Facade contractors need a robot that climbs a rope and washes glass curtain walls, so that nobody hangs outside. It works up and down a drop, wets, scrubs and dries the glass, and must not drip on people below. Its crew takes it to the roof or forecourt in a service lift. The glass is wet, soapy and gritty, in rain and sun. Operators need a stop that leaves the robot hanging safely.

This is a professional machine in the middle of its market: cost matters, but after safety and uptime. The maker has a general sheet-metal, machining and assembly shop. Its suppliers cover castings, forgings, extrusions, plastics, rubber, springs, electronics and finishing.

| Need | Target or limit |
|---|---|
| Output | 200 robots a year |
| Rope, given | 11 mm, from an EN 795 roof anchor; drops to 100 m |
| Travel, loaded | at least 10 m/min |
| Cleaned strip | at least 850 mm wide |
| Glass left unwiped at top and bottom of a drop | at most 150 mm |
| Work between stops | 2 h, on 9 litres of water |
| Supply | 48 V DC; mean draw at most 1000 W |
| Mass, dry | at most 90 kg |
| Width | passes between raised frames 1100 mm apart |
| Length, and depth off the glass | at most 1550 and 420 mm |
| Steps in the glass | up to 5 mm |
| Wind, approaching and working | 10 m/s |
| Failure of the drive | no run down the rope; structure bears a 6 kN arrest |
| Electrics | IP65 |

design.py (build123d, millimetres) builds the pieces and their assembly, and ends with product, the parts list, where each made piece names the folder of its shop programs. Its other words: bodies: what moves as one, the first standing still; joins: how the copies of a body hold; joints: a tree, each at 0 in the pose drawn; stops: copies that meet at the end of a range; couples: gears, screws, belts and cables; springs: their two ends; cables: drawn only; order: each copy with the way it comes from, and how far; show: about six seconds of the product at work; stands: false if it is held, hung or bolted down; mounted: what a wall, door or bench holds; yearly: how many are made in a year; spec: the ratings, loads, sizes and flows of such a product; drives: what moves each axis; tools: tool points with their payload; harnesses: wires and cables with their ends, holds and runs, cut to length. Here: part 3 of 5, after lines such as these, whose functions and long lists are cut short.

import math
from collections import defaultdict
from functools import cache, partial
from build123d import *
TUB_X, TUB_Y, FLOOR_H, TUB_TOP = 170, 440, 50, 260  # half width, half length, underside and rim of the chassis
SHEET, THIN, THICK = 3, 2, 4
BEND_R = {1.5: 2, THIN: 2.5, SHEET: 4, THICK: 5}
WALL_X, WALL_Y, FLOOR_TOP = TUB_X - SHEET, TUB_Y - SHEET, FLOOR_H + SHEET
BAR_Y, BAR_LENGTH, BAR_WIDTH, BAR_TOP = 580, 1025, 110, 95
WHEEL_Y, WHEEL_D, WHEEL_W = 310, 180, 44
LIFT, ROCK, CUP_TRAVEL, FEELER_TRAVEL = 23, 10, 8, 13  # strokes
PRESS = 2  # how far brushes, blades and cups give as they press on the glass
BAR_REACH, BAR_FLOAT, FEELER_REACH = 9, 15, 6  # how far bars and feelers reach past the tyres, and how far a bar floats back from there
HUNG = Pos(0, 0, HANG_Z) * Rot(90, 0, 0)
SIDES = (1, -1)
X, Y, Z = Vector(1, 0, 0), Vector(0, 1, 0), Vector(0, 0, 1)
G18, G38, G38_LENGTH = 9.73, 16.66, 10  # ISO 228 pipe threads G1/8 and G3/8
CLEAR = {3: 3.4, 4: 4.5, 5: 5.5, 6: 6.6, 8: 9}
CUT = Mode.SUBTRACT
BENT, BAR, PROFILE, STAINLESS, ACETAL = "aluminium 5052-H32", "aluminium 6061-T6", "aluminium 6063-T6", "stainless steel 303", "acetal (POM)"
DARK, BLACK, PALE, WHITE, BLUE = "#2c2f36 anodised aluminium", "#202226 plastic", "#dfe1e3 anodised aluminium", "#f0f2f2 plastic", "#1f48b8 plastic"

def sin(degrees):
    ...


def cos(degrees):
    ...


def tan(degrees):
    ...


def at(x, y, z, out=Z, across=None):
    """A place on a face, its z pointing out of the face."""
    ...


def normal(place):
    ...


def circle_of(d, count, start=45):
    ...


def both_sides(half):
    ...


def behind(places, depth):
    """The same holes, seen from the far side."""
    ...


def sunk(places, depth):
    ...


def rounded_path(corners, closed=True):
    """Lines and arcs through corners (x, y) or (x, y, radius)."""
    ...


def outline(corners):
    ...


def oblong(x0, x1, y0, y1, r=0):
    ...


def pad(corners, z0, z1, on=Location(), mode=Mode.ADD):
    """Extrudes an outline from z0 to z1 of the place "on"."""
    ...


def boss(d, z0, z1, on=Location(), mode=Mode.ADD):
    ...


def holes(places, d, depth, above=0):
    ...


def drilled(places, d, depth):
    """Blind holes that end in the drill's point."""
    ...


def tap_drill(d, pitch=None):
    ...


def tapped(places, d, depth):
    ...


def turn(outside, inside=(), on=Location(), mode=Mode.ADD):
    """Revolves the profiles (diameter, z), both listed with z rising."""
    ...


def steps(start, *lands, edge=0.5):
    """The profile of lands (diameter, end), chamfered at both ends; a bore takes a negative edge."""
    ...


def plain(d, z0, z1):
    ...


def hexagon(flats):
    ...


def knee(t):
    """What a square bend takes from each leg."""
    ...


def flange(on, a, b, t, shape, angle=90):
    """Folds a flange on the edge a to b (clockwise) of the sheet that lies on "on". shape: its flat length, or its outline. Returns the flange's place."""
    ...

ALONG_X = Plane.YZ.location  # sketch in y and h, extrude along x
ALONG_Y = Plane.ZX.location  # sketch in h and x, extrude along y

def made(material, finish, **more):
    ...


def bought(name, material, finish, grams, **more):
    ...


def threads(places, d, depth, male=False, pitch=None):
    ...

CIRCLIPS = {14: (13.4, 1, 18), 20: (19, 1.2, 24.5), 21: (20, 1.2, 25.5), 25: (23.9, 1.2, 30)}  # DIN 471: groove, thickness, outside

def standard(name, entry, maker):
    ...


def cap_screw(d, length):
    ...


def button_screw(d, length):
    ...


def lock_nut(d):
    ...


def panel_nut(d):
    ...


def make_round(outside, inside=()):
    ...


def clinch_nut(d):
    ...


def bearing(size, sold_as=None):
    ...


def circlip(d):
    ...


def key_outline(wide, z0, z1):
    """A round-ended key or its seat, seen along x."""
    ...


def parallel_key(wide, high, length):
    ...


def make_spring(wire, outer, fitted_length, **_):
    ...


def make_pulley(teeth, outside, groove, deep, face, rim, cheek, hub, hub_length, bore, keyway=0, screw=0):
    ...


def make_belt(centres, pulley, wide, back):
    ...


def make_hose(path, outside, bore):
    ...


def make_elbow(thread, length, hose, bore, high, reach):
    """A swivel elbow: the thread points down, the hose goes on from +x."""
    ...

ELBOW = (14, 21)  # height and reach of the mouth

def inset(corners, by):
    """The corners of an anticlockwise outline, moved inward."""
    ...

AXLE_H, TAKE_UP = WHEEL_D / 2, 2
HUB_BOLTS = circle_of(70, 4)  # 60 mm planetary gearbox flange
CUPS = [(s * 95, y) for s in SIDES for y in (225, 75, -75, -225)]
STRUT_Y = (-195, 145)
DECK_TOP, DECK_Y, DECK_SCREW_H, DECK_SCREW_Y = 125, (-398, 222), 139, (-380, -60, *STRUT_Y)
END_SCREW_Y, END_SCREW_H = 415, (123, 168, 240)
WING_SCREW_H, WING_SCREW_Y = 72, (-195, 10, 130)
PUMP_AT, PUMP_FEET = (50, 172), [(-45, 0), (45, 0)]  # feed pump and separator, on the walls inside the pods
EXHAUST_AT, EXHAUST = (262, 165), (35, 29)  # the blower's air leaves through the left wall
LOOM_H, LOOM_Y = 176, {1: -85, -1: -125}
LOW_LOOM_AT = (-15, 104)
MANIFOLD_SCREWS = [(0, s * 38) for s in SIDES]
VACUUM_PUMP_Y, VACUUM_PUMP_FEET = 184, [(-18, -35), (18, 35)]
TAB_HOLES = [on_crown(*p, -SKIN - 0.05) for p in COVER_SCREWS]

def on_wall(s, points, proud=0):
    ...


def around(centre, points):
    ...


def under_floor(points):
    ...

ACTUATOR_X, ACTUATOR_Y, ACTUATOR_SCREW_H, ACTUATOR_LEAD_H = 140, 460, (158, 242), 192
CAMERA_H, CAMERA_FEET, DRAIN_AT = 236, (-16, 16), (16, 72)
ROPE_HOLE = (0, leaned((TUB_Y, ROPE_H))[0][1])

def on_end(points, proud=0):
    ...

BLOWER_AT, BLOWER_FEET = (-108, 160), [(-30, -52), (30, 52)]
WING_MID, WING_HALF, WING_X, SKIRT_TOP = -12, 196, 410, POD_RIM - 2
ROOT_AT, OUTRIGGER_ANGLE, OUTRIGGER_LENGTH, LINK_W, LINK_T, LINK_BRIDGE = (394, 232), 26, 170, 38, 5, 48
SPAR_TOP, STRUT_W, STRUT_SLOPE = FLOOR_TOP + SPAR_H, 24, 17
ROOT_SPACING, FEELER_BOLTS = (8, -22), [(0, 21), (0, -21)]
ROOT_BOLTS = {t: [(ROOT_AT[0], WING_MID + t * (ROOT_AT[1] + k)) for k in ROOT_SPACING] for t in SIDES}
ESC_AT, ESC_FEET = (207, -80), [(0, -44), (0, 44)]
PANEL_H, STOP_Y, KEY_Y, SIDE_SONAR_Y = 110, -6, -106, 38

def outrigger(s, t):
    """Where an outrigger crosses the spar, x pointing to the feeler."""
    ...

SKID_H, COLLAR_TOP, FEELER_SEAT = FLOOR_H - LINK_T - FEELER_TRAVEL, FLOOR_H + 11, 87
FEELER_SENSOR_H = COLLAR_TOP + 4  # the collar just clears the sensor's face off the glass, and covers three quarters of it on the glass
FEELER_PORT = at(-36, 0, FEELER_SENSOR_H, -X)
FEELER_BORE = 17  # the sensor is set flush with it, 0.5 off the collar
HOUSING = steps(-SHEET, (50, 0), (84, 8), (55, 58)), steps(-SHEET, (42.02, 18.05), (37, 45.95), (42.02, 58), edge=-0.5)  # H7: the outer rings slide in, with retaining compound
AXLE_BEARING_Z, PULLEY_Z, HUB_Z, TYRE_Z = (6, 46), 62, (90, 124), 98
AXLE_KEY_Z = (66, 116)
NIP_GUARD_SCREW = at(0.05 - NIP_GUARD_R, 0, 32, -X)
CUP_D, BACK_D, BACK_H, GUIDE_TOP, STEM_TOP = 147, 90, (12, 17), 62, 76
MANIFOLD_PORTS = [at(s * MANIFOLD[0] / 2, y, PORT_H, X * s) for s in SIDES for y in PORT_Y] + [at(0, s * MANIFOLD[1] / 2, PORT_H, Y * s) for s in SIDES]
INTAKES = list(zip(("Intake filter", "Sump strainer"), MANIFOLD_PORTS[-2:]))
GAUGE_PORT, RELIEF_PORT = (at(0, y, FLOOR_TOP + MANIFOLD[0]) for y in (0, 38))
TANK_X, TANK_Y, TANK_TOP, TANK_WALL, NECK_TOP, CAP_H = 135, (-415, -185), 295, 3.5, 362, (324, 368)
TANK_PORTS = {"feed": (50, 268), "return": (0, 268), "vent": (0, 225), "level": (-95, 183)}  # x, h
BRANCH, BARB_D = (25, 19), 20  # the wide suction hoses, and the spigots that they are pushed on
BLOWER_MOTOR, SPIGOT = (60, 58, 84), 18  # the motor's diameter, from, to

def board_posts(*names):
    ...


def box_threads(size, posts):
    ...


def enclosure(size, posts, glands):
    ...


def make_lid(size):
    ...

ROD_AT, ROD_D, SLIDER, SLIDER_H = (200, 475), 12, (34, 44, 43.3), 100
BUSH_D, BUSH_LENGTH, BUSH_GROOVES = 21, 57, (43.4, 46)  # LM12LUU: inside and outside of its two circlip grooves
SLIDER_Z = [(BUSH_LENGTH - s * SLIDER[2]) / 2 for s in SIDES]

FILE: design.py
BRACKET_H = (SLIDER_H - BAR_REACH - THICK, 204)
# Two springs press each bar on the glass with 20 N; its actuators only lift it, by washers under its arms
BAR_SPRING = {"wire": 1.2, "outer": 19.5, "active_coils": 7.5, "free_length": 70, "fitted_length": BRACKET_H[1] - THICK - SLIDER_H - BUSH_LENGTH}
BRACKET_MID = sum(BRACKET_H) / 2
GUIDE_ROD = steps(BRACKET_H[0] + 0.3, (ROD_D - 0.02, BRACKET_H[1]), (24, BRACKET_H[1] + 8), edge=1)
SLIDER_BOLTS = [(s * 16, h) for s in SIDES for h in (18, 42)]
ARM_X, FOOT_TOP = ROD_AT[0] + SLIDER[0] / 2, BAR_TOP + THICK
LIFT_ROD_H = (FOOT_TOP + BAR_FLOAT, 193)
ACTUATOR = f"electric linear actuator 24 V, 150 N, 30 mm/s, stroke {BAR_REACH + LIFT}, self-locking, with end switches"
ACTUATOR_TAPS = [at(0, TUB_Y - ACTUATOR_Y, h, -Y) for h in ACTUATOR_SCREW_H]


@made(BENT, DARK)
def make_rod_bracket():
    """Its origin lies on the chassis wall, level with the middle of the rod."""
    half, reach = (BRACKET_H[1] - BRACKET_H[0]) / 2 - knee(THICK), ROD_AT[0] - TUB_X
    with BuildPart() as bracket:
        pad([(20, -half), (20, half), (-20, half), (-20, half - 5), (-75, half - 5, 6), (-75, 5 - half, 6), (-20, 5 - half), (-20, -half)], 0, THICK)
        for s in SIDES:
            flange(Location(), (-s * 20, s * half), (s * 20, s * half), THICK, reach + 6)
        holes([at(0, half + knee(THICK), reach, Y)], ROD_D + 0.2, 2 * (half + knee(THICK)))
        holes([at(END_SCREW_Y - ROD_AT[1], h - BRACKET_MID, THICK) for h in END_SCREW_H[:2]], CLEAR[6], THICK)
    return bracket.part


@made("stainless steel 420", "stainless steel")
def make_guide_rod():
    with BuildPart() as rod:
        turn(GUIDE_ROD)
        tapped([at(0, 0, GUIDE_ROD[0][1], -Z)], 6, 14)
    return rod.part


@made(BAR, DARK)
def make_slider():
    """Its bore is H7: the bush slides in, and a circlip at each face holds it."""
    wide, long, _ = SLIDER
    with BuildPart() as slider:
        pad(oblong(-wide / 2, wide / 2, -long / 2, long / 2, 2), *SLIDER_Z)
        boss(BUSH_D, *SLIDER_Z, mode=CUT)
        tapped([at(wide / 2, *p, X) for p in SLIDER_BOLTS], 5, 10)
    return slider.part


@bought("linear ball bush LM12LUU 12 x 21 x 57, stainless, sealed", "stainless steel 420", "stainless steel", 80)
def make_linear_bush():
    a, b, c, d = sorted((BUSH_LENGTH + s * span) / 2 for span in BUSH_GROOVES for s in SIDES)
    shell, groove = BUSH_D - 0.01, CIRCLIPS[BUSH_D][0]
    return make_round(steps(0, (shell, a), (groove, b), (shell, c), (groove, d), (shell, BUSH_LENGTH)), steps(0, (ROD_D + 0.02, BUSH_LENGTH), edge=-0.5))


@made("stainless steel 304", "stainless steel")
def make_bar_spring():
    return make_spring(**BAR_SPRING)


@bought(f"round spacer 9 x 6.4 x {THICK + BAR_FLOAT}", "stainless steel 304", "stainless steel", 4.7)
def make_lift_sleeve():
    return make_round(plain(9, BAR_TOP, LIFT_ROD_H[0]), plain(6.4, BAR_TOP, LIFT_ROD_H[0]))


@bought(ACTUATOR, "aluminium", "#26282c paint", 210, threads=threads(ACTUATOR_TAPS, 5, 9))
def make_lift_actuator():
    back = TUB_Y - ACTUATOR_Y
    with BuildPart() as case:
        pad(oblong(-16, 16, back, 16, 5), 146, 258)
        boss(22, 138, 146)
        boss(9, 0, 5, at(0, back, ACTUATOR_LEAD_H, -Y))
        boss(12.1, 138, LIFT_ROD_H[1] + LIFT, mode=CUT)
        holes(ACTUATOR_TAPS, 5, 9)
    return case.part


@bought(ACTUATOR, "stainless steel 304", "stainless steel", 40, threads=threads([at(0, 0, LIFT_ROD_H[0], -Z)], 6, 12))
def make_lift_rod():
    with BuildPart() as rod:
        boss(12, *LIFT_ROD_H)
        holes([at(0, 0, LIFT_ROD_H[0], -Z)], 6, 13)
    return rod.part


# ---------------------------------------------------------------- cleaning bars: y runs away from the body, from the bar's middle
PLATE_T, GUARD_DEEP, HOOD_WALL, HOOD_LOW, RIB_Y = 6, 25, 2, 20, 24
HOOD_X = (GUARD_DEEP + PLATE_T - BAR_LENGTH / 2, BAR_LENGTH / 2 - PLATE_T)
HOOD_MID, HOOD_LENGTH = sum(HOOD_X) / 2, HOOD_X[1] - HOOD_X[0]
BRUSH_D, BRUSH_H, BELT_CENTRES = 64, 32, 90
MOTOR_H = BRUSH_H + BELT_CENTRES
HOOD_PORTS = both_sides([(49.5, 69), (RIB_Y, 90.2)])
CHANNEL_AT, NOZZLE_LEAN, INLET_TAP = (-42, 83), 40, (12.5, 14)
NOZZLE_PITCH = 73  # each fan is 76 wide where it meets the bristles
NOZZLES = [at(HOOD_MID + NOZZLE_PITCH * k, *CHANNEL_AT, Vector(0, sin(NOZZLE_LEAN), -cos(NOZZLE_LEAN))) * Pos(0, 0, 8) for k in range(-6, 7)]
INLETS = {s: at(s * 137, CHANNEL_AT[0], BAR_TOP, Z, X * -s) for s in SIDES}  # one takes the feed hose, the other a plug
TEE_X, TEE_H, TEE_BOLTS = 250, 187, [(-18, 0), (18, 0)]
PORT_ANGLE, RAIL_R = 5, 50  # a rail's window meets its port only while that rail is down
SIDE_PORT_H = BRUSH_H + RAIL_R * sin(PORT_ANGLE)
GEAR_M, SECTOR_TEETH, PINION_TEETH, GEAR_X, GEAR_W, BACKLASH = 1.5, 72, 42, 357, 8, 0.15
PINION_H = BRUSH_H + GEAR_M * (SECTOR_TEETH + PINION_TEETH) / 2
BLADE_MOTOR_X, BAR_BOX_X, BAR_BOX = 350, -303, (58, 88, 46)
ARM_SCREWS = [(194, s * RIB_Y) for s in SIDES]
MOUNT_SCREWS, GUARD_SCREWS, BAR_BOX_SCREWS = ([(x, s * RIB_Y) for s in SIDES] for x in (BLADE_MOTOR_X - 20, GEAR_X + 29, BAR_BOX_X))
SONAR_X, SONAR_FEET = {1: 60, -1: 0}, [(s * 17, RIB_Y) for s in SIDES]  # the upper bar's range sensor stands beside the rope
SONAR_SCREWS = {t: around((x, 0), SONAR_FEET) for t, x in SONAR_X.items()}
ROOF_SCREWS = both_sides(ARM_SCREWS) + MOUNT_SCREWS + GUARD_SCREWS + BAR_BOX_SCREWS + SONAR_SCREWS[1] + SONAR_SCREWS[-1]
PINION_SLOT = oblong(GEAR_X - 2, GEAR_X + GEAR_W + 2, -30, 30, 3.5)


def on_hood(points, proud=0):
    return [at(*p, BAR_TOP + proud) for p in points]


def hood_section():
    half, roof = BAR_WIDTH / 2, BAR_TOP - HOOD_WALL
    inner = half - HOOD_WALL
    rib = [(RIB_Y + 4.5, roof, 1), (RIB_Y + 4.5, 86, 2), (RIB_Y - 4.5, 86, 2), (RIB_Y - 4.5, roof, 1)]
    port = [(inner, HOOD_LOW), (inner, 64.5, 1), (45.5, 64.5, 2), (45.5, 73.5, 2)]
    seat = Vector(*CHANNEL_AT) + Vector(sin(NOZZLE_LEAN), -cos(NOZZLE_LEAN)) * 8  # the face that the nozzles stand on
    facet = [(y, seat.Y + (y - seat.X) * tan(NOZZLE_LEAN)) for y in (-33, -45.5)]
    with BuildSketch() as section:
        add(outline([(-half, HOOD_LOW), (-half, BAR_TOP, 4), (half, BAR_TOP, 4), (half, HOOD_LOW), *port, (inner, 73.5, 1), (inner, roof, 2), *both_sides(rib),
                     (-33, roof, 1), *facet, *both_sides(port[:3])[3:]]))
        with Locations(CHANNEL_AT):
            Circle(tap_drill(8) / 2, mode=CUT)
    return section.face()


@made(PROFILE, PALE)
def make_hood():
    section = hood_section()
    with BuildPart() as hood:
        extrude(Pos(HOOD_X[0], 0, 0) * ALONG_X * section, amount=HOOD_LENGTH, dir=X)
        for x, out in zip(HOOD_X, (-X, X)):
            tapped([at(x, *p, out) for p in HOOD_PORTS], 4, 12)
            holes([at(x, *CHANNEL_AT, out)], 8, 13)
        holes(on_hood(ROOF_SCREWS), 5, 10)
        holes(NOZZLES, 5, 8)
        holes(list(INLETS.values()), 6, INLET_TAP[0])
        drilled(list(INLETS.values()), tap_drill(6), INLET_TAP[1])
        holes([at(s * TEE_X, t * BAR_WIDTH / 2, SIDE_PORT_H + PORT_RISE, Y * t) for s in SIDES for t in SIDES], 20, HOOD_WALL)
        pad(PINION_SLOT, 84, BAR_TOP, mode=CUT)
    return hood.part


SKIRT_H, SKIRT_T = (8, 34), 2  # the bar's press brings its lower edge to 6 off the glass


@bought("self-adhesive EPDM strip 26 x 2, 988 long, notched as ordered", "rubber EPDM", "black rubber", 59)
def make_hood_skirt():
    """It keeps spray in under a long edge of the hood, and clears a 5 mm step. Its notches lie off its middle, so half are ordered with the adhesive on the other face."""
    low, top = SKIRT_H
    with BuildPart() as skirt:
        pad(oblong(low, top, *HOOD_X), -SKIRT_T / 2, SKIRT_T / 2, ALONG_Y)
        for s in SIDES:  # room for the suction ports
            pad(oblong(17, top + 10, s * TEE_X - 19, s * TEE_X + 19, 4), -SKIRT_T, SKIRT_T, ALONG_Y, CUT)
    return skirt.part


@made(BENT, DARK)
def make_right_arm():
    under, edge = Pos(0, 0, BAR_TOP), ARM_X - BEND_R[THICK]
    rod, push, foot = ROD_AT[1] - BAR_Y, ACTUATOR_Y - BAR_Y, BAR_TOP + knee(THICK)
    web = [(35, foot), (-70, foot), (-70, foot + 5), (rod - 24, foot + 5, 5), (rod - 24, 162, 8), (-70, 162, 20), (-24, TEE_H + 20, 10), (25, TEE_H + 20, 10), (35, 130, 20)]
    with BuildPart() as arm:
        pad([(edge, 35), (180, 35, 6), (180, -30, 15), (ACTUATOR_X - 16, -58, 15), (ACTUATOR_X - 16, push - 12, 8), (ACTUATOR_X + 18, push - 12, 8),
             (ACTUATOR_X + 18, -78, 6), (edge - 8, -78, 4), (edge - 8, -70), (edge, -70)], 0, THICK, under)
        flange(under, (edge, 35), (edge, -70), THICK, [(35 - y, h - foot, *r) for y, h, *r in web])
        holes(on_hood(ARM_SCREWS, THICK), CLEAR[6], THICK)  # wide, so that the slider is set to its rod
        holes([at(ACTUATOR_X, push, FOOT_TOP)], 10.5, THICK)
        for d, points in ((CLEAR[5], around((rod, SLIDER_H), SLIDER_BOLTS)), (CLEAR[4], around((0, TEE_H), TEE_BOLTS)), (20, [(0, TEE_H)]), (34, [(-30, 142)])):
            holes([at(ARM_X + THICK, *p, X) for p in points], d, THICK)
    return arm.part


@made(BENT, DARK)
def make_left_arm():
    return mirror(make_right_arm(), Plane.YZ)


BRUSH_MOTOR_BOLTS, BELT_GUARD_BOLTS = circle_of(35, 4), [(s * 28, 56) for s in SIDES]
ROCKER_TOP, STOP_PIN_Y = 27, 30
STOP_PINS = [(-s * STOP_PIN_Y, BRUSH_H + (ROCKER_TOP + 3 + STOP_PIN_Y * sin(ROCK)) / cos(ROCK)) for s in SIDES]  # the blade motor runs the rocker against these


def end_plate(top, *own_holes):
    with BuildPart() as plate:
        pad(both_sides([(24, 10, 8), (BAR_WIDTH / 2, HOOD_LOW, 4), (BAR_WIDTH / 2, BAR_TOP + 2, 4), *top]), 0, PLATE_T)
        for d, points in ((22, [(0, BRUSH_H)]), (CLEAR[4], HOOD_PORTS), *own_holes):
            holes([at(*p, PLATE_T) for p in points], d, PLATE_T)
    return plate.part


@made(BAR, PALE)
def make_idle_plate():
    return end_plate([], (6, STOP_PINS))


@made(BAR, PALE)
def make_motor_plate():
    """The motor shifts in its wide holes to tension the belt."""
    return end_plate([(30, BAR_TOP + 2, 4), (25, MOTOR_H + 25, 20)], (23.5, [(0, MOTOR_H)]), (CLEAR[5], around((0, MOTOR_H), BRUSH_MOTOR_BOLTS)), (4, BELT_GUARD_BOLTS))


# Along the brush, z runs inward from the inner face of an end plate
BRUSH_BOSS = steps(-PLATE_T, (22.04, 0), (42, 5.3), (35.6, 14)), steps(-PLATE_T, (14, 4), (24, 6), (27.99, 14), edge=-0.5)
STUB_LANDS = (16, 16), (25, 19), (20.9, 44)
IDLE_STUB, DRIVE_STUB = steps(5, (11.98, 15), *STUB_LANDS), steps(-27, (7.98, 5), (12.01, 14), *STUB_LANDS)  # the idle plate slides off, and brush and blades draw out that way
CORE_Z, SLEEVE_SCREW_Z, ROCKER_Z, BRUSH_PULLEY_Z = 19, 32, (6, 12), -7
CORE_LENGTH, RAIL_LENGTH = HOOD_LENGTH - 2 * CORE_Z, HOOD_LENGTH - 2 * ROCKER_Z[1]
SLEEVE_SEAT, STUB_TAP, STUB_THREAD = 15, at(10.5, 0, SLEEVE_SCREW_Z, X), 13
SLEEVE_SCREWS = [at(SLEEVE_SEAT, 0, z, X) for z in (SLEEVE_SCREW_Z - CORE_Z, CORE_LENGTH + CORE_Z - SLEEVE_SCREW_Z)]
HTD3 = {"teeth": 30, "outside": 27.9, "groove": 1.9, "deep": 1.3, "face": 10.3, "rim": 32, "cheek": 1.2, "hub": 20, "hub_length": 7.5, "bore": 8, "screw": 4}
BRUSH_MOTOR = "planetary gear motor 45 mm, 24 V 60 W, 320 rpm, 1.2 N m, IP65"
BLADE_MOTOR = "planetary gear motor 34 mm, 24 V, 30 rpm, 3 N m, keyed 8 mm shaft, IP65"
BLADE_MOTOR_BOLTS = circle_of(26, 2, 0)


@made(BAR, "aluminium")
def make_brush_boss():
    return make_round(*BRUSH_BOSS)


@made(STAINLESS, "stainless steel")
def make_idle_stub():
    with BuildPart() as stub:
        turn(IDLE_STUB)
        tapped([STUB_TAP], 4, STUB_THREAD)
    return stub.part


@made(STAINLESS, "stainless steel")
def make_drive_stub():
    with BuildPart() as stub:
        turn(DRIVE_STUB)
        tapped([STUB_TAP], 4, STUB_THREAD)
        pad(oblong(3.5, 5, -4, 4), BRUSH_PULLEY_Z - 8, BRUSH_PULLEY_Z, mode=CUT)  # flat for the pulley's screw
    return stub.part


@made(PROFILE, "aluminium")
def make_brush_core():
    with BuildPart() as core:
        turn(plain(25, 0, CORE_LENGTH), plain(21, 0, CORE_LENGTH))
        holes(SLEEVE_SCREWS, 4.2, SLEEVE_SEAT)
    return core.part


@bought("spring pin ISO 8752 4 x 24", "stainless spring steel 301", "stainless steel", 1.4)
def make_spring_pin():
    return make_round(steps(-12, (4, 12), edge=0.3), plain(2.4, -12, 12))


@bought("roller brush sleeve 64 x 950, bore 25, nylon bristles in 12 rows, two screw holes", "PA6", "#3a3f4a plastic", 380)
def make_brush_sleeve():
    with BuildPart() as sleeve:
        with BuildSketch():
            Circle(16)
            with PolarLocations(BRUSH_D / 4, 12):
                Rectangle(BRUSH_D / 2 - 0.2, 4)
            Circle(12.55, mode=CUT)
        extrude(amount=CORE_LENGTH)
        holes(SLEEVE_SCREWS, CLEAR[4], SLEEVE_SEAT)
        holes(SLEEVE_SCREWS, 9, 0, BRUSH_D / 2)
    return sleeve.part


def gear_motor(profile, bolts, thread, shaft):
    with BuildPart() as motor:
        turn(profile)
        holes([at(*p, 0) for p in bolts], thread, 8)
        holes([at(0, 0, 2)], shaft + 0.06, 17)
    return motor.part


def flatted_shaft(d, length):
    with BuildPart() as shaft:
        turn(steps(-15, (d - 0.02, length)))
        pad(oblong(d / 2 - 0.5, d, -d, d), 5, length, mode=CUT)
    return shaft.part


@bought(BRUSH_MOTOR, "steel", "#17181b paint", 720, threads=threads([at(*p, 0) for p in BRUSH_MOTOR_BOLTS], 4, 8))
def make_brush_motor():
    return gear_motor(steps(-136, (48, -66), (40, -54), (45, 0), (22, 2), edge=1), BRUSH_MOTOR_BOLTS, 4, 8)


@bought(BRUSH_MOTOR, "steel", "steel", 20)
def make_brush_motor_shaft():
    return flatted_shaft(8, 26)


@bought("timing pulley HTD 3M, 30 teeth, 9 mm belt, bore 8", "aluminium 6061", "aluminium", 24, threads=threads([at(10, 0, 3.75, X)], 4, 6))
def make_brush_pulley():
    return make_pulley(**HTD3)


@bought("timing belt HTD 3M, 9 wide, endless, 270 long, 90 teeth", "rubber", "black rubber", 5, flexible=True)
def make_brush_belt():
    return make_belt(BELT_CENTRES, HTD3["outside"], 9, 1.2)


def belt_guard_body(wall=0):
    plan = both_sides([(20, BRUSH_H - 20.5, 14), (20, MOTOR_H - 26, 6), (23.5, MOTOR_H - 20, 6), (23.5, MOTOR_H + 23.5, 16)])
    with BuildPart() as body:
        extrude(outline(inset(plan, wall)), GUARD_DEEP - wall, taper=1)
    return body.part


@made("ASA", WHITE)
def make_belt_guard():
    outer, room = belt_guard_body(), belt_guard_body(2)
    with BuildPart() as guard:
        add(outer)
        pad(oblong(-34, 34, 50, 62, 5), 0, 2.5)
        add(room, mode=CUT)
        holes([at(*p, 2.5) for p in BELT_GUARD_BOLTS], CLEAR[4], 2.5)
    return guard.part


# The rocker: y and z from the brush's axis
RAIL_IN, RAIL_Z, RAIL_SCREWS, BLADE_Y, BEAD_Z, BLADE_TIP = 34.5, (-9, 25), [(41.5, -5.5), (38.5, 21.2)], 41.5, -6, (49.5, -24.2)
BEAD_Y, BEAD_D, BLADE_NECK, BLADE_T, BLADE_KNEE, PLUG_T = 4.2, 3, 1.4, 2, -17, 6
INTAKE_PITCH, SECTOR_SCREW_Y = 40, 39
LIP_KNEE, LIP_TIP = Vector(0, BLADE_KNEE - BEAD_Z), Vector(BLADE_TIP[0] - BLADE_Y - BEAD_Y, BLADE_TIP[1] - BEAD_Z)  # from a strip's bead
LIP_WAY = (LIP_TIP - LIP_KNEE).normalized()
NOTCH_D, NOTCH_PITCH = 3, 20  # a bar's 200 l/min sweep the glass in these notches at about 11 m/s
NOTCHES = [Pos(LIP_TIP - LIP_WAY * 1.2) * at(0, 0, NOTCH_PITCH * (k + 0.5), Z.cross(LIP_WAY), Z) * Pos(0, 0, 1) for k in range(-23, 23)]
RAIL_X = (HOOD_X[0] + ROCKER_Z[1], HOOD_X[1] - ROCKER_Z[1])


def on_rail(z, r=RAIL_R):
    return (math.sqrt(r * r - z * z), z)


def rail_section():
    with BuildSketch() as section:
        for y, (low, high), r, mode in ((RAIL_IN, RAIL_Z, RAIL_R, Mode.ADD), (RAIL_IN + 1.3, (-2, 17.5), RAIL_R - 1.3, CUT)):
            with BuildLine():
                Polyline(on_rail(high, r), (y, high), (y, low), on_rail(low, r))
                ThreePointArc(on_rail(low, r), (r, 0), on_rail(high, r))
            make_face(mode=mode)
        with Locations(*[(BLADE_Y + s * BEAD_Y, BEAD_Z) for s in SIDES]):  # keyhole slots for the blade
            Circle(BEAD_D / 2 + 0.1, mode=CUT)
            Rectangle(BLADE_NECK, 5, align=(Align.CENTER, Align.MAX), mode=CUT)
    return section.face()


def rail_holes(side=1):
    """Screws at the ends, intakes by the blade, suction windows, the holes that drain the gutter's felt, and the sector's screw."""
    window = Vector(0, side * cos(PORT_ANGLE + ROCK), sin(PORT_ANGLE + ROCK))
    return ([at(x, side * y, z, out) for x, out in zip(RAIL_X, (-X, X)) for y, z in RAIL_SCREWS],
            [at(HOOD_MID + INTAKE_PITCH * k, side * BLADE_Y, RAIL_Z[0], -Z) for k in range(-11, 12)],
            [at(s * TEE_X, 0, 0, window) * Pos(0, 0, RAIL_R) for s in SIDES],
            [at(HOOD_MID + INTAKE_PITCH * k, 0, 0, window) * Pos(0, 0, RAIL_R) for k in range(-11, 12, 2)], [at(GEAR_X + GEAR_W / 2, side * SECTOR_SCREW_Y, RAIL_Z[1])])


@made(PROFILE, "#8b8e94 anodised aluminium")
def make_outer_rail():
    section, (screws, intakes, windows, drains, foot) = rail_section(), rail_holes()
    with BuildPart() as rail:
        extrude(Pos(RAIL_X[0], 0, 0) * ALONG_X * section, amount=RAIL_LENGTH, dir=X)
        tapped(screws, 3, 8)
        holes(intakes, 2.5, 8)
        holes(windows, 8, 3)
        holes(drains, 2, 3)
        holes(foot, 3, 8)
    return rail.part


@made(PROFILE, "#8b8e94 anodised aluminium")
def make_inner_rail():
    return mirror(make_outer_rail(), Plane.XZ)


def blade_face(s):
    """One face of a rubber strip, from the rail to its edge."""
    edge = LIP_TIP + Z.cross(LIP_WAY) * s * BLADE_T / 4
    return [(s * BLADE_T / 2, RAIL_Z[0] - BEAD_Z), (s * BLADE_T / 2, LIP_KNEE.Y), (edge.X, edge.Y)]


def blade_section():
    """A strip that is beaded into the rail; its lip is raked to trail."""
    back, front = ([(s * BLADE_NECK / 2, 0), (s * BLADE_NECK / 2, RAIL_Z[0] - BEAD_Z), *blade_face(s)] for s in SIDES)
    with BuildSketch() as section:
        add(outline(front + back[::-1]))
        Circle(BEAD_D / 2)
    return section.face()


def rubber_strip(notches=()):
    section = blade_section()
    with BuildPart() as strip:
        extrude(section, amount=RAIL_LENGTH / 2, both=True)
        if notches:
            holes(notches, NOTCH_D, BLADE_T)
    return strip.part


@made("rubber EPDM", "black rubber")
def make_squeegee():
    return rubber_strip()


@made("rubber EPDM", "black rubber")
def make_inlet_strip():
    """It runs on the glass ahead of the squeegee; the slot between the two is under suction, and the water comes in through its notches."""
    return rubber_strip(NOTCHES)


@made("foam", "black rubber")
def make_slot_plug():
    """Closed-cell foam that shuts an end of the suction slot."""
    sides = []
    for s, short in ((1, 2.5), (-1, 1)):
        top, knee_point, edge = (Vector(*p) + X * s * BEAD_Y for p in blade_face(-s))
        sides += [(p.X, p.Y) for p in (top, knee_point, edge - (edge - knee_point).normalized() * short)][::s]
    with BuildPart() as plug:
        pad(sides, 0, PLUG_T)
    return plug.part


def make_gutter_felt(length):
    """Drawn squeezed between the hood's lower wall and the rail: it dams what the brush throws off, and the rail sucks it dry whenever that blade works."""
    middle = SIDE_PORT_H - BRUSH_H
    with BuildPart() as felt:
        pad(oblong(RAIL_R - 2, BAR_WIDTH / 2 - HOOD_WALL, middle - 4, middle + 4), -length / 2, length / 2)
        boss(2 * RAIL_R + 0.04, -length / 2, length / 2, mode=CUT)
    return felt.part


def gutter_felt(length):
    entry = {"bought": f"self-adhesive polyester felt strip 8 x 5, {length} long", "material": "felt", "finish": "#3a3a3a plastic", "grams": round(length / 100)}
    return standard(f"Gutter felt {length}", entry, partial(make_gutter_felt, length))


@made(ACETAL, BLACK)
def make_rocker_cheek():
    with BuildPart() as plate:
        pad(both_sides([(14, -22, 10), (49, -11, 2), (49, 8, 20), (43, ROCKER_TOP, 2)]), *ROCKER_Z)
        boss(36, *ROCKER_Z, mode=CUT)
        holes([at(*p, ROCKER_Z[1]) for p in both_sides(RAIL_SCREWS)], CLEAR[3], PLATE_T)
    return plate.part


def tooth_gap(teeth):
    """The involute gap that lies on +x, pressure angle 20."""
    pitch = GEAR_M * teeth / 2
    base, root, tip = pitch * cos(20), pitch - 1.25 * GEAR_M, pitch + 1.1 * GEAR_M

    def flank(r):
        roll = math.acos(min(base / r, 1))
        angle = (math.pi * GEAR_M / 2 + BACKLASH) / (2 * pitch) + math.tan(roll) - roll - tan(20) + math.radians(20)
        return r * math.cos(angle), r * math.sin(angle)
    side = [flank(root + (tip - root) * k / 5) for k in range(6)]
    other = [(x, -y) for x, y in side]
    with BuildSketch() as gap:
        with BuildLine():
            Spline(*side)
            Spline(*other)
            Line(side[0], other[0])
            Line(side[-1], other[-1])
        make_face()
    return gap.face()


PINION_HUB, PINION_BORE, PINION_KEY = 22, 8, (3, 5.4)  # DIN 6885 keyway: width, and depth from the axis
PINION = steps(0, (GEAR_M * (PINION_TEETH + 2), GEAR_W), (PINION_HUB, 16), edge=0.3), plain(PINION_BORE, 0, 16)
PINION_SCREW = at(-PINION_HUB / 2, 0, 12, -X)  # it only keeps the pinion in line with the sector
SECTOR_HALF, SECTOR_FOOT = 20, 6


def sector_blank():
    tip, foot = GEAR_M * (SECTOR_TEETH / 2 + 1), RAIL_Z[1]
    side = [(44, foot), (44, foot + SECTOR_FOOT), (34, foot + SECTOR_FOOT), (tip * sin(SECTOR_HALF + 1), tip * cos(SECTOR_HALF + 1))]
    with BuildPart() as blank:
        with BuildSketch():
            with BuildLine():
                Polyline(*both_sides(side[::-1]))
                ThreePointArc(side[-1], (0, tip), both_sides(side)[4])
            make_face()
            Circle(BRUSH_D / 2 + 3, mode=CUT)
        extrude(amount=GEAR_W)
    return blank.part


@made(ACETAL, "white plastic")
def make_sector():
    blank, gap, step = sector_blank(), tooth_gap(SECTOR_TEETH), 360 / SECTOR_TEETH
    with BuildPart() as sector:
        add(blank)
        with BuildSketch():
            with PolarLocations(0, SECTOR_TEETH, step / 2):
                add(gap)
        extrude(amount=GEAR_W, mode=CUT)
        holes([at(s * SECTOR_SCREW_Y, RAIL_Z[1] + SECTOR_FOOT, GEAR_W / 2, Y) for s in SIDES], CLEAR[3], SECTOR_FOOT)
    return sector.part


@made(BAR, "aluminium")
def make_pinion():
    gap = tooth_gap(PINION_TEETH)
    with BuildPart() as pinion:
        turn(*PINION)
        with BuildSketch():
            with PolarLocations(0, PINION_TEETH, 180 / PINION_TEETH):
                add(gap)
        extrude(amount=GEAR_W, mode=CUT)
        pad(oblong(0, PINION_KEY[1], -PINION_KEY[0] / 2, PINION_KEY[0] / 2), 0, 16, mode=CUT)
        holes([PINION_SCREW], 4, PINION_HUB / 2)
    return pinion.part


@bought(BLADE_MOTOR, "steel", "#d6d8da paint", 260, threads=threads([at(*p, 0) for p in BLADE_MOTOR_BOLTS], 3, 8))
def make_blade_motor():
    return gear_motor(steps(-64, (32, -32), (34, -4), (31, 0), (14, 2), edge=1), BLADE_MOTOR_BOLTS, 3, PINION_BORE)

@bought(BLADE_MOTOR, "steel", "steel", 15)
def make_blade_motor_shaft():
    """Its key bears 60 MPa when the rocker meets a stop, and the bar's board holds the motor to 3.3 N m."""
    with BuildPart() as shaft:
        turn(steps(-15, (PINION_BORE - 0.02, 24)))
        pad(key_outline(PINION_KEY[0] - 0.02, 7, 23), 2, PINION_KEY[1] - 0.2, ALONG_X)
    return shaft.part


@made(BENT, PALE)
def make_motor_mount():
    under, edge = Pos(0, 0, BAR_TOP), BLADE_MOTOR_X - BEND_R[SHEET]
    with BuildPart() as mount:
        pad([(edge, 35), (edge - 26, 35, 5), (edge - 26, -35, 5), (edge, -35)], 0, SHEET, under)
        flange(under, (edge, 35), (edge, -35), SHEET, [(0, 0), (70, 0), (70, 49, 34), (0, 49, 34)])
        holes(on_hood(MOUNT_SCREWS, SHEET), CLEAR[5], SHEET)
        face = at(BLADE_MOTOR_X + SHEET, 0, PINION_H, X)
        holes([face], 14.2, SHEET)
        holes([face * Pos(*p) for p in BLADE_MOTOR_BOLTS], CLEAR[3], SHEET)
    return mount.part


@made("ASA", WHITE)
def make_pinion_guard():
    start, end = BLADE_MOTOR_X + SHEET + 0.3, GEAR_X + 21
    with BuildPart() as guard:
        pad(both_sides([(37, BAR_TOP), (37, PINION_H + 37, 36)]), start, end, ALONG_X)
        pad(oblong(end - 2, end + 15, -37, 37), BAR_TOP, BAR_TOP + 3)
        pad(both_sides([(35, BAR_TOP), (35, PINION_H + 35, 34)]), start, end - 2, ALONG_X, CUT)
        holes(on_hood(GUARD_SCREWS, 3), CLEAR[5], 3)
    return guard.part


# Suction leaves each rail by two ports and loops round the hood to the tees
BARB = at(0, BAR_WIDTH / 2 + 3, SIDE_PORT_H + 2, Vector(0, cos(45), sin(45)))
HOSE_SEAT, LOOP_Y = 13, 96
PORT_SEAT, PORT_RISE = BARB.inverse() * at(0, BAR_WIDTH / 2, SIDE_PORT_H, Y), 2.4
PORT_RAIL, PORT_GAP = BARB.inverse() * at(0, 0, BRUSH_H, X), 2
PORT_BORE = [(9, -6), (14.6, -3), (15.2, HOSE_SEAT + 12)]
TEE_TOP, TEE_BACK, BIG_ELBOW = 20, ARM_X + THICK - TEE_X, (18, 30)
TEE_BORE = [(tap_drill(G38) - 0.3, -8.5), (tap_drill(G38) + 0.3, TEE_TOP)]
TEE_CORES = [([(d, 0), (d + 2, 100)], at(0, 0, 0, out)) for d, out in ((13.4, Y), (13.4, -Y), (10.4, -X))]


def port_blank():
    """Its origin lies at the foot of the barb."""
    with BuildPart() as port:
        turn([(22, -12), (21.4, HOSE_SEAT), (BARB_D + 0.3, HOSE_SEAT), (BARB_D, HOSE_SEAT + 11), (BARB_D - 2, HOSE_SEAT + 12)])
        pad(oblong(-30, 30, -30, 30), -30, 0, PORT_SEAT, CUT)
        loft([PORT_SEAT * outline(oblong(-17, 17, -22, 18, 6)), PORT_SEAT * Pos(0, 0, 3) * outline(oblong(-16.9, 16.9, -21.9, 14.9, 6))])
        loft([PORT_SEAT * Pos(0, y, z) * Face(Wire.make_circle(r)) for y, z, r in ((-PORT_RISE, 0, 9.9), (0.8, -6.2, 6.7))])
        boss(2 * (RAIL_R + PORT_GAP), -20, 20, PORT_RAIL, CUT)  # the face that carries the seal
        turn(PORT_BORE, mode=CUT)
    return port.part


@made("PVC", "#5a4038 plastic")
def make_suction_port():
    blank = port_blank()
    with BuildPart() as port:
        add(blank)
        drilled(behind([PORT_SEAT], 6), 10, 10)
    return port.part


@bought("self-adhesive felt washer 10 x 15 x 3", "felt", "#3a3a3a plastic", 0.1)
def make_port_seal():
    """Drawn squeezed between the port and the rail that slides past it."""
    with BuildPart() as seal:
        turn(plain(15, -8, 0), plain(10, -8, 0), PORT_SEAT)
        turn(plain(2 * (RAIL_R + PORT_GAP), -20, 20), plain(2 * RAIL_R + 0.04, -20, 20), PORT_RAIL, Mode.INTERSECT)
    return seal.part


@bought("PU suction hose 25 x 19, amber, 200 long", "TPU", "#6b4a3e plastic", 55)
def make_branch_hose():
    start = (BARB * Pos(0, 0, HOSE_SEAT)).position
    path = ALONG_X * rounded_path([(start.Y, start.Z), (LOOP_Y, start.Z + LOOP_Y - start.Y, 60), (LOOP_Y, TEE_H, 60), (18, TEE_H)], closed=False)
    return make_hose(path, *BRANCH)


@bought("PVC suction hose 22 x 16, grey, 430 long", "TPU", "#9a9b9a plastic", 90)
def make_cross_hose():
    """The upper one bows out over the rope, and the lower one sags."""
    return make_hose(rounded_path([(2 - ARM_X, 0), (-160, 0, 300), (0, 26, 600), (160, 0, 300), (ARM_X - 2, 0)], closed=False), 22, 16)


def tee_blank():
    with BuildPart() as tee:
        pad([(-12, TEE_BACK + 0.12), (0, TEE_BACK), (12, TEE_BACK + 0.12), (12, TEE_BACK + THICK - 0.12), (0, TEE_BACK + THICK), (-12, TEE_BACK + THICK - 0.12)], -24, 24, ALONG_Y)
        pad(oblong(-24, 24, -12, 12, 12), TEE_BACK, TEE_BACK + THICK, ALONG_X, Mode.INTERSECT)
        barb = [(21, 18), *plain(BARB_D, 18, 26), (BARB_D + 1, 26), (BARB_D - 1.5, 32)]
        turn([(d, -z) for d, z in barb[::-1]] + barb, on=ALONG_Y)
        turn([(15.5, TEE_BACK - 22), (18, TEE_BACK - 16), *plain(17, TEE_BACK - 16, 0)], on=ALONG_X)
        turn([(10, -12), (22.4, -12, 5), (23, 0), (22.4, TEE_TOP)])
        for profile, place in TEE_CORES:
            turn(profile, on=place, mode=CUT)
        turn(TEE_BORE, mode=CUT)
    return tee.part


@made("PA6", "#a88c52 plastic")
def make_suction_tee():
    blank = tee_blank()
    with BuildPart() as tee:
        add(blank)
        holes([at(0, 0, TEE_TOP)], G38, G38_LENGTH + 2)
        holes([at(TEE_BACK, *p, -X) for p in TEE_BOLTS], CLEAR[4], THICK)
    return tee.part


@bought("hose elbow G3/8, 16 mm hose, swivelling", "PA6", "#b59a58 plastic", 18, threads=threads([Location()], G38, G38_LENGTH, True))
def make_hose_elbow():
    return make_elbow(G38, G38_LENGTH, 16, 12, *BIG_ELBOW)


@bought("screw plug G3/8", "PA6", "#b59a58 plastic", 5, threads=threads([Location()], G38, G38_LENGTH, True))
def make_tee_plug():
    with BuildPart() as plug:
        turn(plain(G38, -G38_LENGTH, 0) + plain(22, 0, 4))
        pad(hexagon(8), -2, 4, mode=CUT)
    return plug.part


@bought("swivel water connector, M6 to 6 mm hose, 90 degrees, 10 bar", "PBT", BLACK, 8, threads=threads([Location()], 6, 6, True))
def make_water_inlet():
    return make_elbow(6, 6, 6, 3, *ELBOW)


@bought("anti-drip mist nozzle M5, 0.15 mm orifice, twin fan 120 degrees, opens at 2 bar", "stainless steel 303", "stainless steel", 2, threads=threads([Location()], 5, 4, True))
def make_nozzle():
    """All 26 give 0.55 l/min at 4 bar. The pump wets the brushes for one second in three, so the tank lasts 2 h if two thirds of the water come back."""
    with BuildPart() as nozzle:
        boss(5, -4, 0)
        pad(hexagon(7), 0, 4)
        turn(plain(2.5, -4, 3) + plain(0.6, 3, 4), mode=CUT)
    return nozzle.part


SONAR_AT = at(0, BAR_WIDTH / 2 - 2, BAR_TOP + 24, Y)


@made(BENT, DARK)
def make_sensor_bracket():
    under, edge = Pos(0, 0, BAR_TOP), SONAR_AT.position.Y - knee(THIN)
    with BuildPart() as bracket:
        pad([(-25, edge), (-25, 16, 4), (25, 16, 4), (25, edge)], 0, THIN, under)
        flange(under, (-25, edge), (25, edge), THIN, [(0, 0), (50, 0), (50, 36, 14), (0, 36, 14)])
        holes(on_hood(SONAR_FEET, THIN), CLEAR[5], THIN)
        holes([SONAR_AT], 18.3, THIN)
    return bracket.part


BAR_GLANDS = {"in": at(10.5, -BAR_BOX[1] / 2, 34, -Y, Z), "out": at(-10.5, -BAR_BOX[1] / 2, 34, -Y, Z)}


@bought("ABS enclosure 88 x 58 x 50, IP65, holes as ordered", "ABS", "#e2e3e6 plastic", 55, threads=box_threads(BAR_BOX, board_posts("bar")))
def make_bar_box():
    with BuildPart() as box:
        enclosure(BAR_BOX, board_posts("bar"), BAR_GLANDS)
        holes([at(0, y, 2.5) for _, y in BAR_BOX_SCREWS], CLEAR[5], 2.5)
    return box.part


@bought("bonded sealing washer M5, 10 x 1", "stainless steel 304", "stainless steel", 0.4)
def make_sealing_washer():
    return make_round(plain(10, 0, 1), plain(5.2, 0, 1))


@bought("lid with gasket for the ABS enclosure 88 x 58", "ABS", "#e2e3e6 plastic", 16)
def make_bar_box_lid():
    return make_lid(BAR_BOX)


# ---------------------------------------------------------------- putting it together
PLACES, BODIES = defaultdict(list), defaultdict(list, roof=[])
JOINS, JOINTS, STOPS, COUPLES, SPRINGS, DRIVES = [], [], [], [], [], []


def numbers(vector):
    return [round(v, 4) + 0.0 for v in vector]


class Bench:
    """Puts copies in a frame and on a body, and keeps the order in which they come."""

    def __init__(self, frame, body, order):
        self.frame, self.body, self.order = frame, body, order

    def on(self, place=Location(), body=None):
        return Bench(self.frame * place, body or self.body, self.order)

    def aside(self, place=Location(), body=None):
        return Bench(self.frame * place, body or self.body, [])

    def point(self, *p):
        return numbers((self.frame * Pos(*p)).position)

    def way(self, direction):
        return numbers((self.frame * Pos(direction)).position - self.frame.position)

    def copy(self, piece, place=Location(), body=None):
        PLACES[piece].append(self.frame * place)
        name = f"{piece}-{len(PLACES[piece])}"
        BODIES[body or self.body].append(name)
        return name

    def step(self, names, *moves):
        route = {"from": self.way(moves[0].normalized()), "travel": round(moves[0].length)} if len(moves) == 1 else {"path": [self.way(m) for m in moves]} if moves else {}
        self.order.append({"put": names, **route})

    def put(self, piece, place=Location(), *moves, body=None, **joins):
        name = self.copy(piece, place, body)
        self.step([name], *moves)
        JOINS.extend([name, other, how] for how, other in joins.items())
        return name

    def unit(self, parts, place, *moves):
        """The parts (piece, body) of one bought unit."""
        names = [self.copy(piece, place, body) for piece, body in parts]
        self.step(names, *moves)
        return names

    def each(self, piece, places, travel=30, **joins):
        """Copies that each come in along their own z."""
        names, batches = [], defaultdict(list)
        for place in places:
            names.append(self.copy(piece, place))
            batches[tuple(numbers(normal(place)))].append(names[-1])
        for direction, batch in batches.items():
            self.step(batch, Vector(direction) * travel)
        JOINS.extend([name, other, how] for name in names for how, other in joins.items())
        return names

    def screws(self, piece, places):
        return self.each(piece, places, int(piece.rpartition("x")[2]) + 4)

    def bring(self, bench, name, *moves):
        self.order.append({"group": name, "steps": bench.order})
        self.step(["@" + name], *moves)

    def joint(self, name, kind, point, axis, **more):
        JOINTS.append({"name": name, "type": kind, "on": self.body, "moves": name, "at": self.point(*point), "axis": self.way(axis), **more})

    def plunger(self, name, spring, low, high, travel, out_stop, in_stop):
        """A slide that its spring pushes toward the glass."""
        self.joint(name, "slide", (0, 0, high), Z, range=[0, travel])
        SPRINGS.append({"copy": spring, "from": [name, self.point(0, 0, low)], "to": [self.body, self.point(0, 0, high)]})
        STOPS.extend({"joint": name, "at": end, "between": pair} for end, pair in ((0, out_stop), (travel, in_stop)))


def drive(joint, by, rated, peak, speed, **more):
    DRIVES.append({"joint": joint, "by": by[:2], "rated": rated, "peak": peak, "speed": speed, **more})


HERE = Location()
HAND, END = {1: "right", -1: "left"}, {1: "upper", -1: "lower"}
TURNED = {1: HERE, -1: Rot(0, 0, 180)}
robot = Bench(HUNG, "chassis", [])


def fit_chassis():
    chassis = robot.put("Chassis")
    robot.each(clinch_nut(4), behind(TAB_HOLES, SHEET), 10, press=chassis)


def fit_end_walls():
    for t in SIDES:
        bench, lift = robot.aside(TURNED[t]), f"{END[t]} lift"
        wall = bench.put(f"{END[t].capitalize()} wall")
        bench.each(clinch_nut(6), [p for s in SIDES for p in behind(on_wall(s, [(END_SCREW_Y, h) for h in END_SCREW_H]), 2 * SHEET)], 10, press=wall)
        for s in SIDES:
            actuator = bench.unit([("Lift actuator", None), ("Lift rod", lift)], Pos(s * ACTUATOR_X, ACTUATOR_Y), Y * 30)
            bench.screws(button_screw(5, 10), behind(on_end([(s * ACTUATOR_X, h) for h in ACTUATOR_SCREW_H]), SHEET))
        drive(lift, actuator, 300, 400, 30, brake=True)
        STOPS.append({"joint": lift, "at": LIFT, "between": actuator})
        if t > 0:
            bench.each("Grommet", on_end([ROPE_HOLE]), 15, snap=wall)
        else:
            bench.put("Camera", on_end([(0, CAMERA_H)])[0], Y * 30)
            bench.screws(button_screw(4, 10), behind(on_end([(x, CAMERA_H) for x in CAMERA_FEET]), SHEET))
            bench.each("Drain union", behind(on_end([DRAIN_AT]), SHEET))
            bench.each(panel_nut(12), on_end([DRAIN_AT]))
            bench.each("Tank buffer", behind(on_end([(x, h) for x in (-85, 85) for h in (150, 243)]), SHEET), glue=wall)
        robot.bring(bench, f"{END[t]} wall", Y * t * 150)
        for s in SIDES:
            robot.put("Rod bracket", at(s * t * TUB_X, t * ROD_AT[1], BRACKET_MID, X * s * t, Y * t), X * s * t * 40)
            places = on_wall(s * t, [(t * END_SCREW_Y, h) for h in END_SCREW_H])
            robot.screws(button_screw(6, 16), sunk(places[:2], -THICK))
            robot.screws(button_screw(6, 12), places[2:])


def fit_wheels(s):
    pulleys, joints = [], [f"{HAND[s]} {END[t]} wheel" for t in (-1, 1)]
    for t, joint in zip((-1, 1), joints):
        side = robot.on(on_wall(s, [(t * WHEEL_Y, AXLE_H)])[0])
        hub, turning = side.aside(), side.on(body=joint)
        axle = hub.put("Axle", body=joint)
        for z in AXLE_BEARING_Z:  # each bearing is pressed on by its inner ring alone
            outer, inner = hub.unit(zip(bearing("6004"), (None, joint)), Pos(0, 0, z), Z * 130)
            if z == AXLE_BEARING_Z[0]:
                hub.put("Axle spacer", HERE, Z * 130, body=joint)
                housing = hub.put("Axle housing", TURNED[-t], Z * 130)
            JOINS.extend([[inner, axle, "press"], [outer, housing, "glue"]])
        hub.put(circlip(20), Pos(0, 0, HOUSING[0][-1][1] + 0.05), Z * 70, body=joint, snap=axle)
        side.bring(hub, joint + " hub", Z * 30)
        if t < 0:
            drive(joint, side.unit([("Wheel motor", None), ("Wheel motor shaft", joint)], HERE, Z * -28, Y * s * 260), 15, 30, 180)
        bolts = [at(*p, 8) for p in HUB_BOLTS]
        side.screws(cap_screw(5, 20), bolts)
        if t > 0:
            side.each(lock_nut(5), behind(bolts, 8 + SHEET), 15)
        turning.put(parallel_key(5, 5, 50), Pos(4, 0, AXLE_KEY_Z[0]), X * 15)
        pulleys.append(turning.put("Wheel pulley", Pos(0, 0, PULLEY_Z), Z * 70))
        side.joint(joint, "hinge", (0, 0, 30), Z)
    belt = robot.put("Wheel belt", at(s * (TUB_X + PULLEY_Z + 18), -WHEEL_Y, AXLE_H, X), X * s * 70)
    COUPLES.append({"follows": joints[1], "drive": joints[0], "between": pulleys[::-1], "belt": belt})
    for t, joint in zip((-1, 1), joints):
        side = robot.on(on_wall(s, [(t * WHEEL_Y, AXLE_H)])[0], joint)
        guard = side.on(TURNED[-t], "chassis")
        guard.put("Nip guard", HERE, Z * 110)
        guard.screws(button_screw(4, 10), [NIP_GUARD_SCREW])
        wheel = side.aside()
        centre = wheel.put("Wheel centre")
        wheel.put("Tyre", HERE, Z * 60, glue=centre)
        side.bring(wheel, joint, Z * 50)
        side.put("Large washer", Pos(0, 0, HUB_Z[1]), Z * 30)
        side.screws(cap_screw(6, 16), [Pos(0, 0, HUB_Z[1] + 2)])


def bolt(bench, points, top, under):
    """M5 screws from h = top, with lock nuts at h = under."""
    places = [at(*p, top) for p in points]
    bench.screws(cap_screw(5, 5 * math.ceil((top - under + 7) / 5)), places)
    bench.each(lock_nut(5), behind(places, top - under), 12)


def fit_outrigger(wing, s, t):
    joint, root, faces = f"{HAND[s]} {END[t]} feeler", wing.on(outrigger(s, t)), (SPAR_TOP + LINK_T, FLOOR_H - LINK_T)
    arm, way_up = root.aside(), HERE if s == t else at(0, 0, LINK_T, -Z)
    tip = arm.on(Pos(OUTRIGGER_LENGTH, 0))
    link = arm.put("Outrigger link", Pos(0, 0, FLOOR_H - LINK_T) * way_up)
    stem = tip.put("Feeler stem", HERE, Z * 40, body=joint)
    spring = tip.put("Feeler spring", Pos(0, 0, COLLAR_TOP), Z * 60)
    tip.put("Feeler head", HERE, Z * 60)
    tip.each("Feeler sensor", [at(-FEELER_BORE / 2, 0, FEELER_SENSOR_H, -X)])
    tip.each(panel_nut(8), [FEELER_PORT], 20)
    arm.put("Outrigger link", Pos(0, 0, SPAR_TOP) * way_up, Z * 30)
    bolt(tip, FEELER_BOLTS, *faces)
    skid = tip.put("Feeler skid", HERE, Z * -30, body=joint)
    root.bring(arm, joint, X * 70)
    bolt(wing, [(s * x, y) for x, y in ROOT_BOLTS[t]], *faces)
    tip.plunger(joint, spring, COLLAR_TOP, FEELER_SEAT, FEELER_TRAVEL, [stem, link], [skid, link])


def fit_wing(s):
    wing, bolts = robot.aside(), on_wall(s, [(y, WING_SCREW_H) for y in WING_SCREW_Y])
    plate = wing.put(f"{HAND[s].capitalize()} wing")
    wing.each(clinch_nut(6), sunk(bolts, -SHEET), 10, press=plate)
    for piece, y, d in [("Range sensor", SIDE_SONAR_Y, 18)] + [("Stop button", STOP_Y, 22), ("Key switch", KEY_Y, 22)] * (s > 0):
        place = at(s * WING_X, y, PANEL_H, X * s)
        wing.each(piece, [place], 45)
        wing.each(panel_nut(d), behind([place], SHEET), 40)
    wing.put("Fan controller", Pos(s * ESC_AT[0], ESC_AT[1], FLOOR_TOP), Z * 100)
    wing.screws(button_screw(4, 10), under_floor(around((s * ESC_AT[0], ESC_AT[1]), ESC_FEET)))
    wing.put("Side spar", Pos(s * ROOT_AT[0], 0, FLOOR_TOP), X * -s * 25, Z * 100)
    for t in SIDES:
        fit_outrigger(wing, s, t)
    robot.bring(wing, f"{HAND[s]} wing", Z * -150)
    robot.screws(button_screw(6, 12), behind(bolts, SHEET))
    robot.each("Grommet", on_wall(s, [LOW_LOOM_AT]), 15, snap="Chassis-1")


def cup_elbow(x, y):
    """Each elbow points toward the manifold."""
    return Pos(x, y, STEM_TOP) * Rot(0, 0, -math.copysign(90, y))


def fit_suction():
    for k, (x, y) in enumerate(CUPS, 1):
        joint, floor = f"cup {k}", robot.on(Pos(x, y))
        guide = floor.put("Cup guide", HERE, Z * -30)
        floor.put(panel_nut(20), Pos(0, 0, FLOOR_TOP), Z * 20)
        cup = floor.aside(body=joint)
        lip = cup.put("Cup lip", HERE, Z * 20, overmould=cup.put("Glide ring", Pos(0, 0, -PRESS)))
        back = cup.put("Cup back", HERE, Z * 20, snap=lip)
        stem = cup.put("Cup stem", HERE, Z * 20)
        cup.each("Jam nut", [at(0, 0, BACK_H[0], -Z)], 20)
        spring = cup.put("Cup spring", Pos(0, 0, BACK_H[1]), Z * 70, body="chassis")
        floor.bring(cup, joint, Z * -70)
        clip = floor.put(circlip(14), Pos(0, 0, GUIDE_TOP), Z * 30, body=joint, snap=stem)
        robot.put("Push in elbow", cup_elbow(x, y), Z * 20, body=joint)
        floor.plunger(joint, spring, BACK_H[1], FLOOR_H - 4, CUP_TRAVEL, [clip, guide], [back, guide])
    bench = robot.aside()
    bench.put("Vacuum manifold")
    bench.each("Check valve", MANIFOLD_PORTS[:-2], 15)
    for piece, port in INTAKES:
        bench.each(piece, [port], 15)
    bench.each("Relief valve", [RELIEF_PORT], 15)
    bench.each("Vacuum sensor", [GAUGE_PORT], 15)
    robot.bring(bench, "manifold", Z * 280)
    robot.screws(button_screw(5, 10), under_floor(MANIFOLD_SCREWS))
    for t in SIDES:
        robot.put("Vacuum pump", TURNED[t] * Pos(0, VACUUM_PUMP_Y, FLOOR_TOP), Y * t * 30, Z * 280)  # it slides onto its hose
        robot.screws(button_screw(4, 10), under_floor(around((0, t * VACUUM_PUMP_Y), VACUUM_PUMP_FEET)))


def fit_shelf(piece, top, nut, points, screw_h, screw_y):
    bench, bolts = robot.aside(), [p for s in SIDES for p in on_wall(s, [(y, screw_h) for y in screw_y])]
    sheet = bench.put(piece)
    bench.each(clinch_nut(nut), [at(*p, top - THIN, -Z) for p in points], 10, press=sheet)
    bench.each(clinch_nut(5), behind(bolts, SHEET + THIN), 10, press=sheet)
    if piece == "Battery tray":
        bench.put("Heat shield", Pos(0, 0, top - THIN), Z * -10, glue=sheet)
    else:  # the power looms lie on the cable ways' outer edges
        for s in SIDES:
            bench.put("Deck edge strip", at(0, 0, top - THIN / 2, Z * s, X * s), X * s * -10, glue=sheet)
    robot.bring(bench, piece.lower(), Z * 220)
    robot.screws(button_screw(5, 8), [p for p in bolts if p.position.Y not in STRUT_Y])


def fit_struts(s):
    for y in STRUT_Y:
        robot.put("Wing strut", Pos(0, y) * TURNED[s], X * s * 3, Z * 100)
    robot.screws(button_screw(5, 12), on_wall(s, [(y, DECK_SCREW_H) for y in STRUT_Y], THICK))
    bolt(robot, [(s * ROOT_AT[0], y) for y in STRUT_Y], SPAR_TOP + THICK, FLOOR_H)


def wall_pump(s):
    return at(s * TUB_X, *PUMP_AT, X * s, Y * s)


def tank_port(name):
    x, h = TANK_PORTS[name]
    return at(x, TANK_Y[1], h, Y, X if x else -X)


def fit_water():
    for s, piece in zip(SIDES, ("Feed pump", "Separator")):
        robot.put(piece, wall_pump(s), X * s * 45, Z * 200)
        robot.screws(button_screw(5, 10), behind(on_wall(s, around(PUMP_AT, PUMP_FEET)), SHEET))
        robot.each("Grommet", on_wall(s, [(LOOM_Y[s], LOOM_H)]), 15, snap="Chassis-1")
    robot.put("Wall edge strip", Pos(SHEET / 2 - TUB_X, 0, 0) * ALONG_X, (Y + Z) * -10, glue="Chassis-1")  # the return hose lies on it
    bench = robot.aside()
    blower = bench.put("Recovery blower", Pos(*BLOWER_AT, DECK_TOP))
    JOINS.append([bench.put("Blower hose", Pos(0, 0, PUMP_AT[1]), Y * -20, press=blower), "Separator-1", "press"])
    bench.put("Exhaust hose", Pos(0, 0, EXHAUST_AT[1]), Y * 20, press=blower)
    robot.bring(bench, "blower", X * SPIGOT, Z * 200)
    robot.screws(button_screw(4, 8), [at(*p, DECK_TOP + 3) for p in around(BLOWER_AT, BLOWER_FEET)])
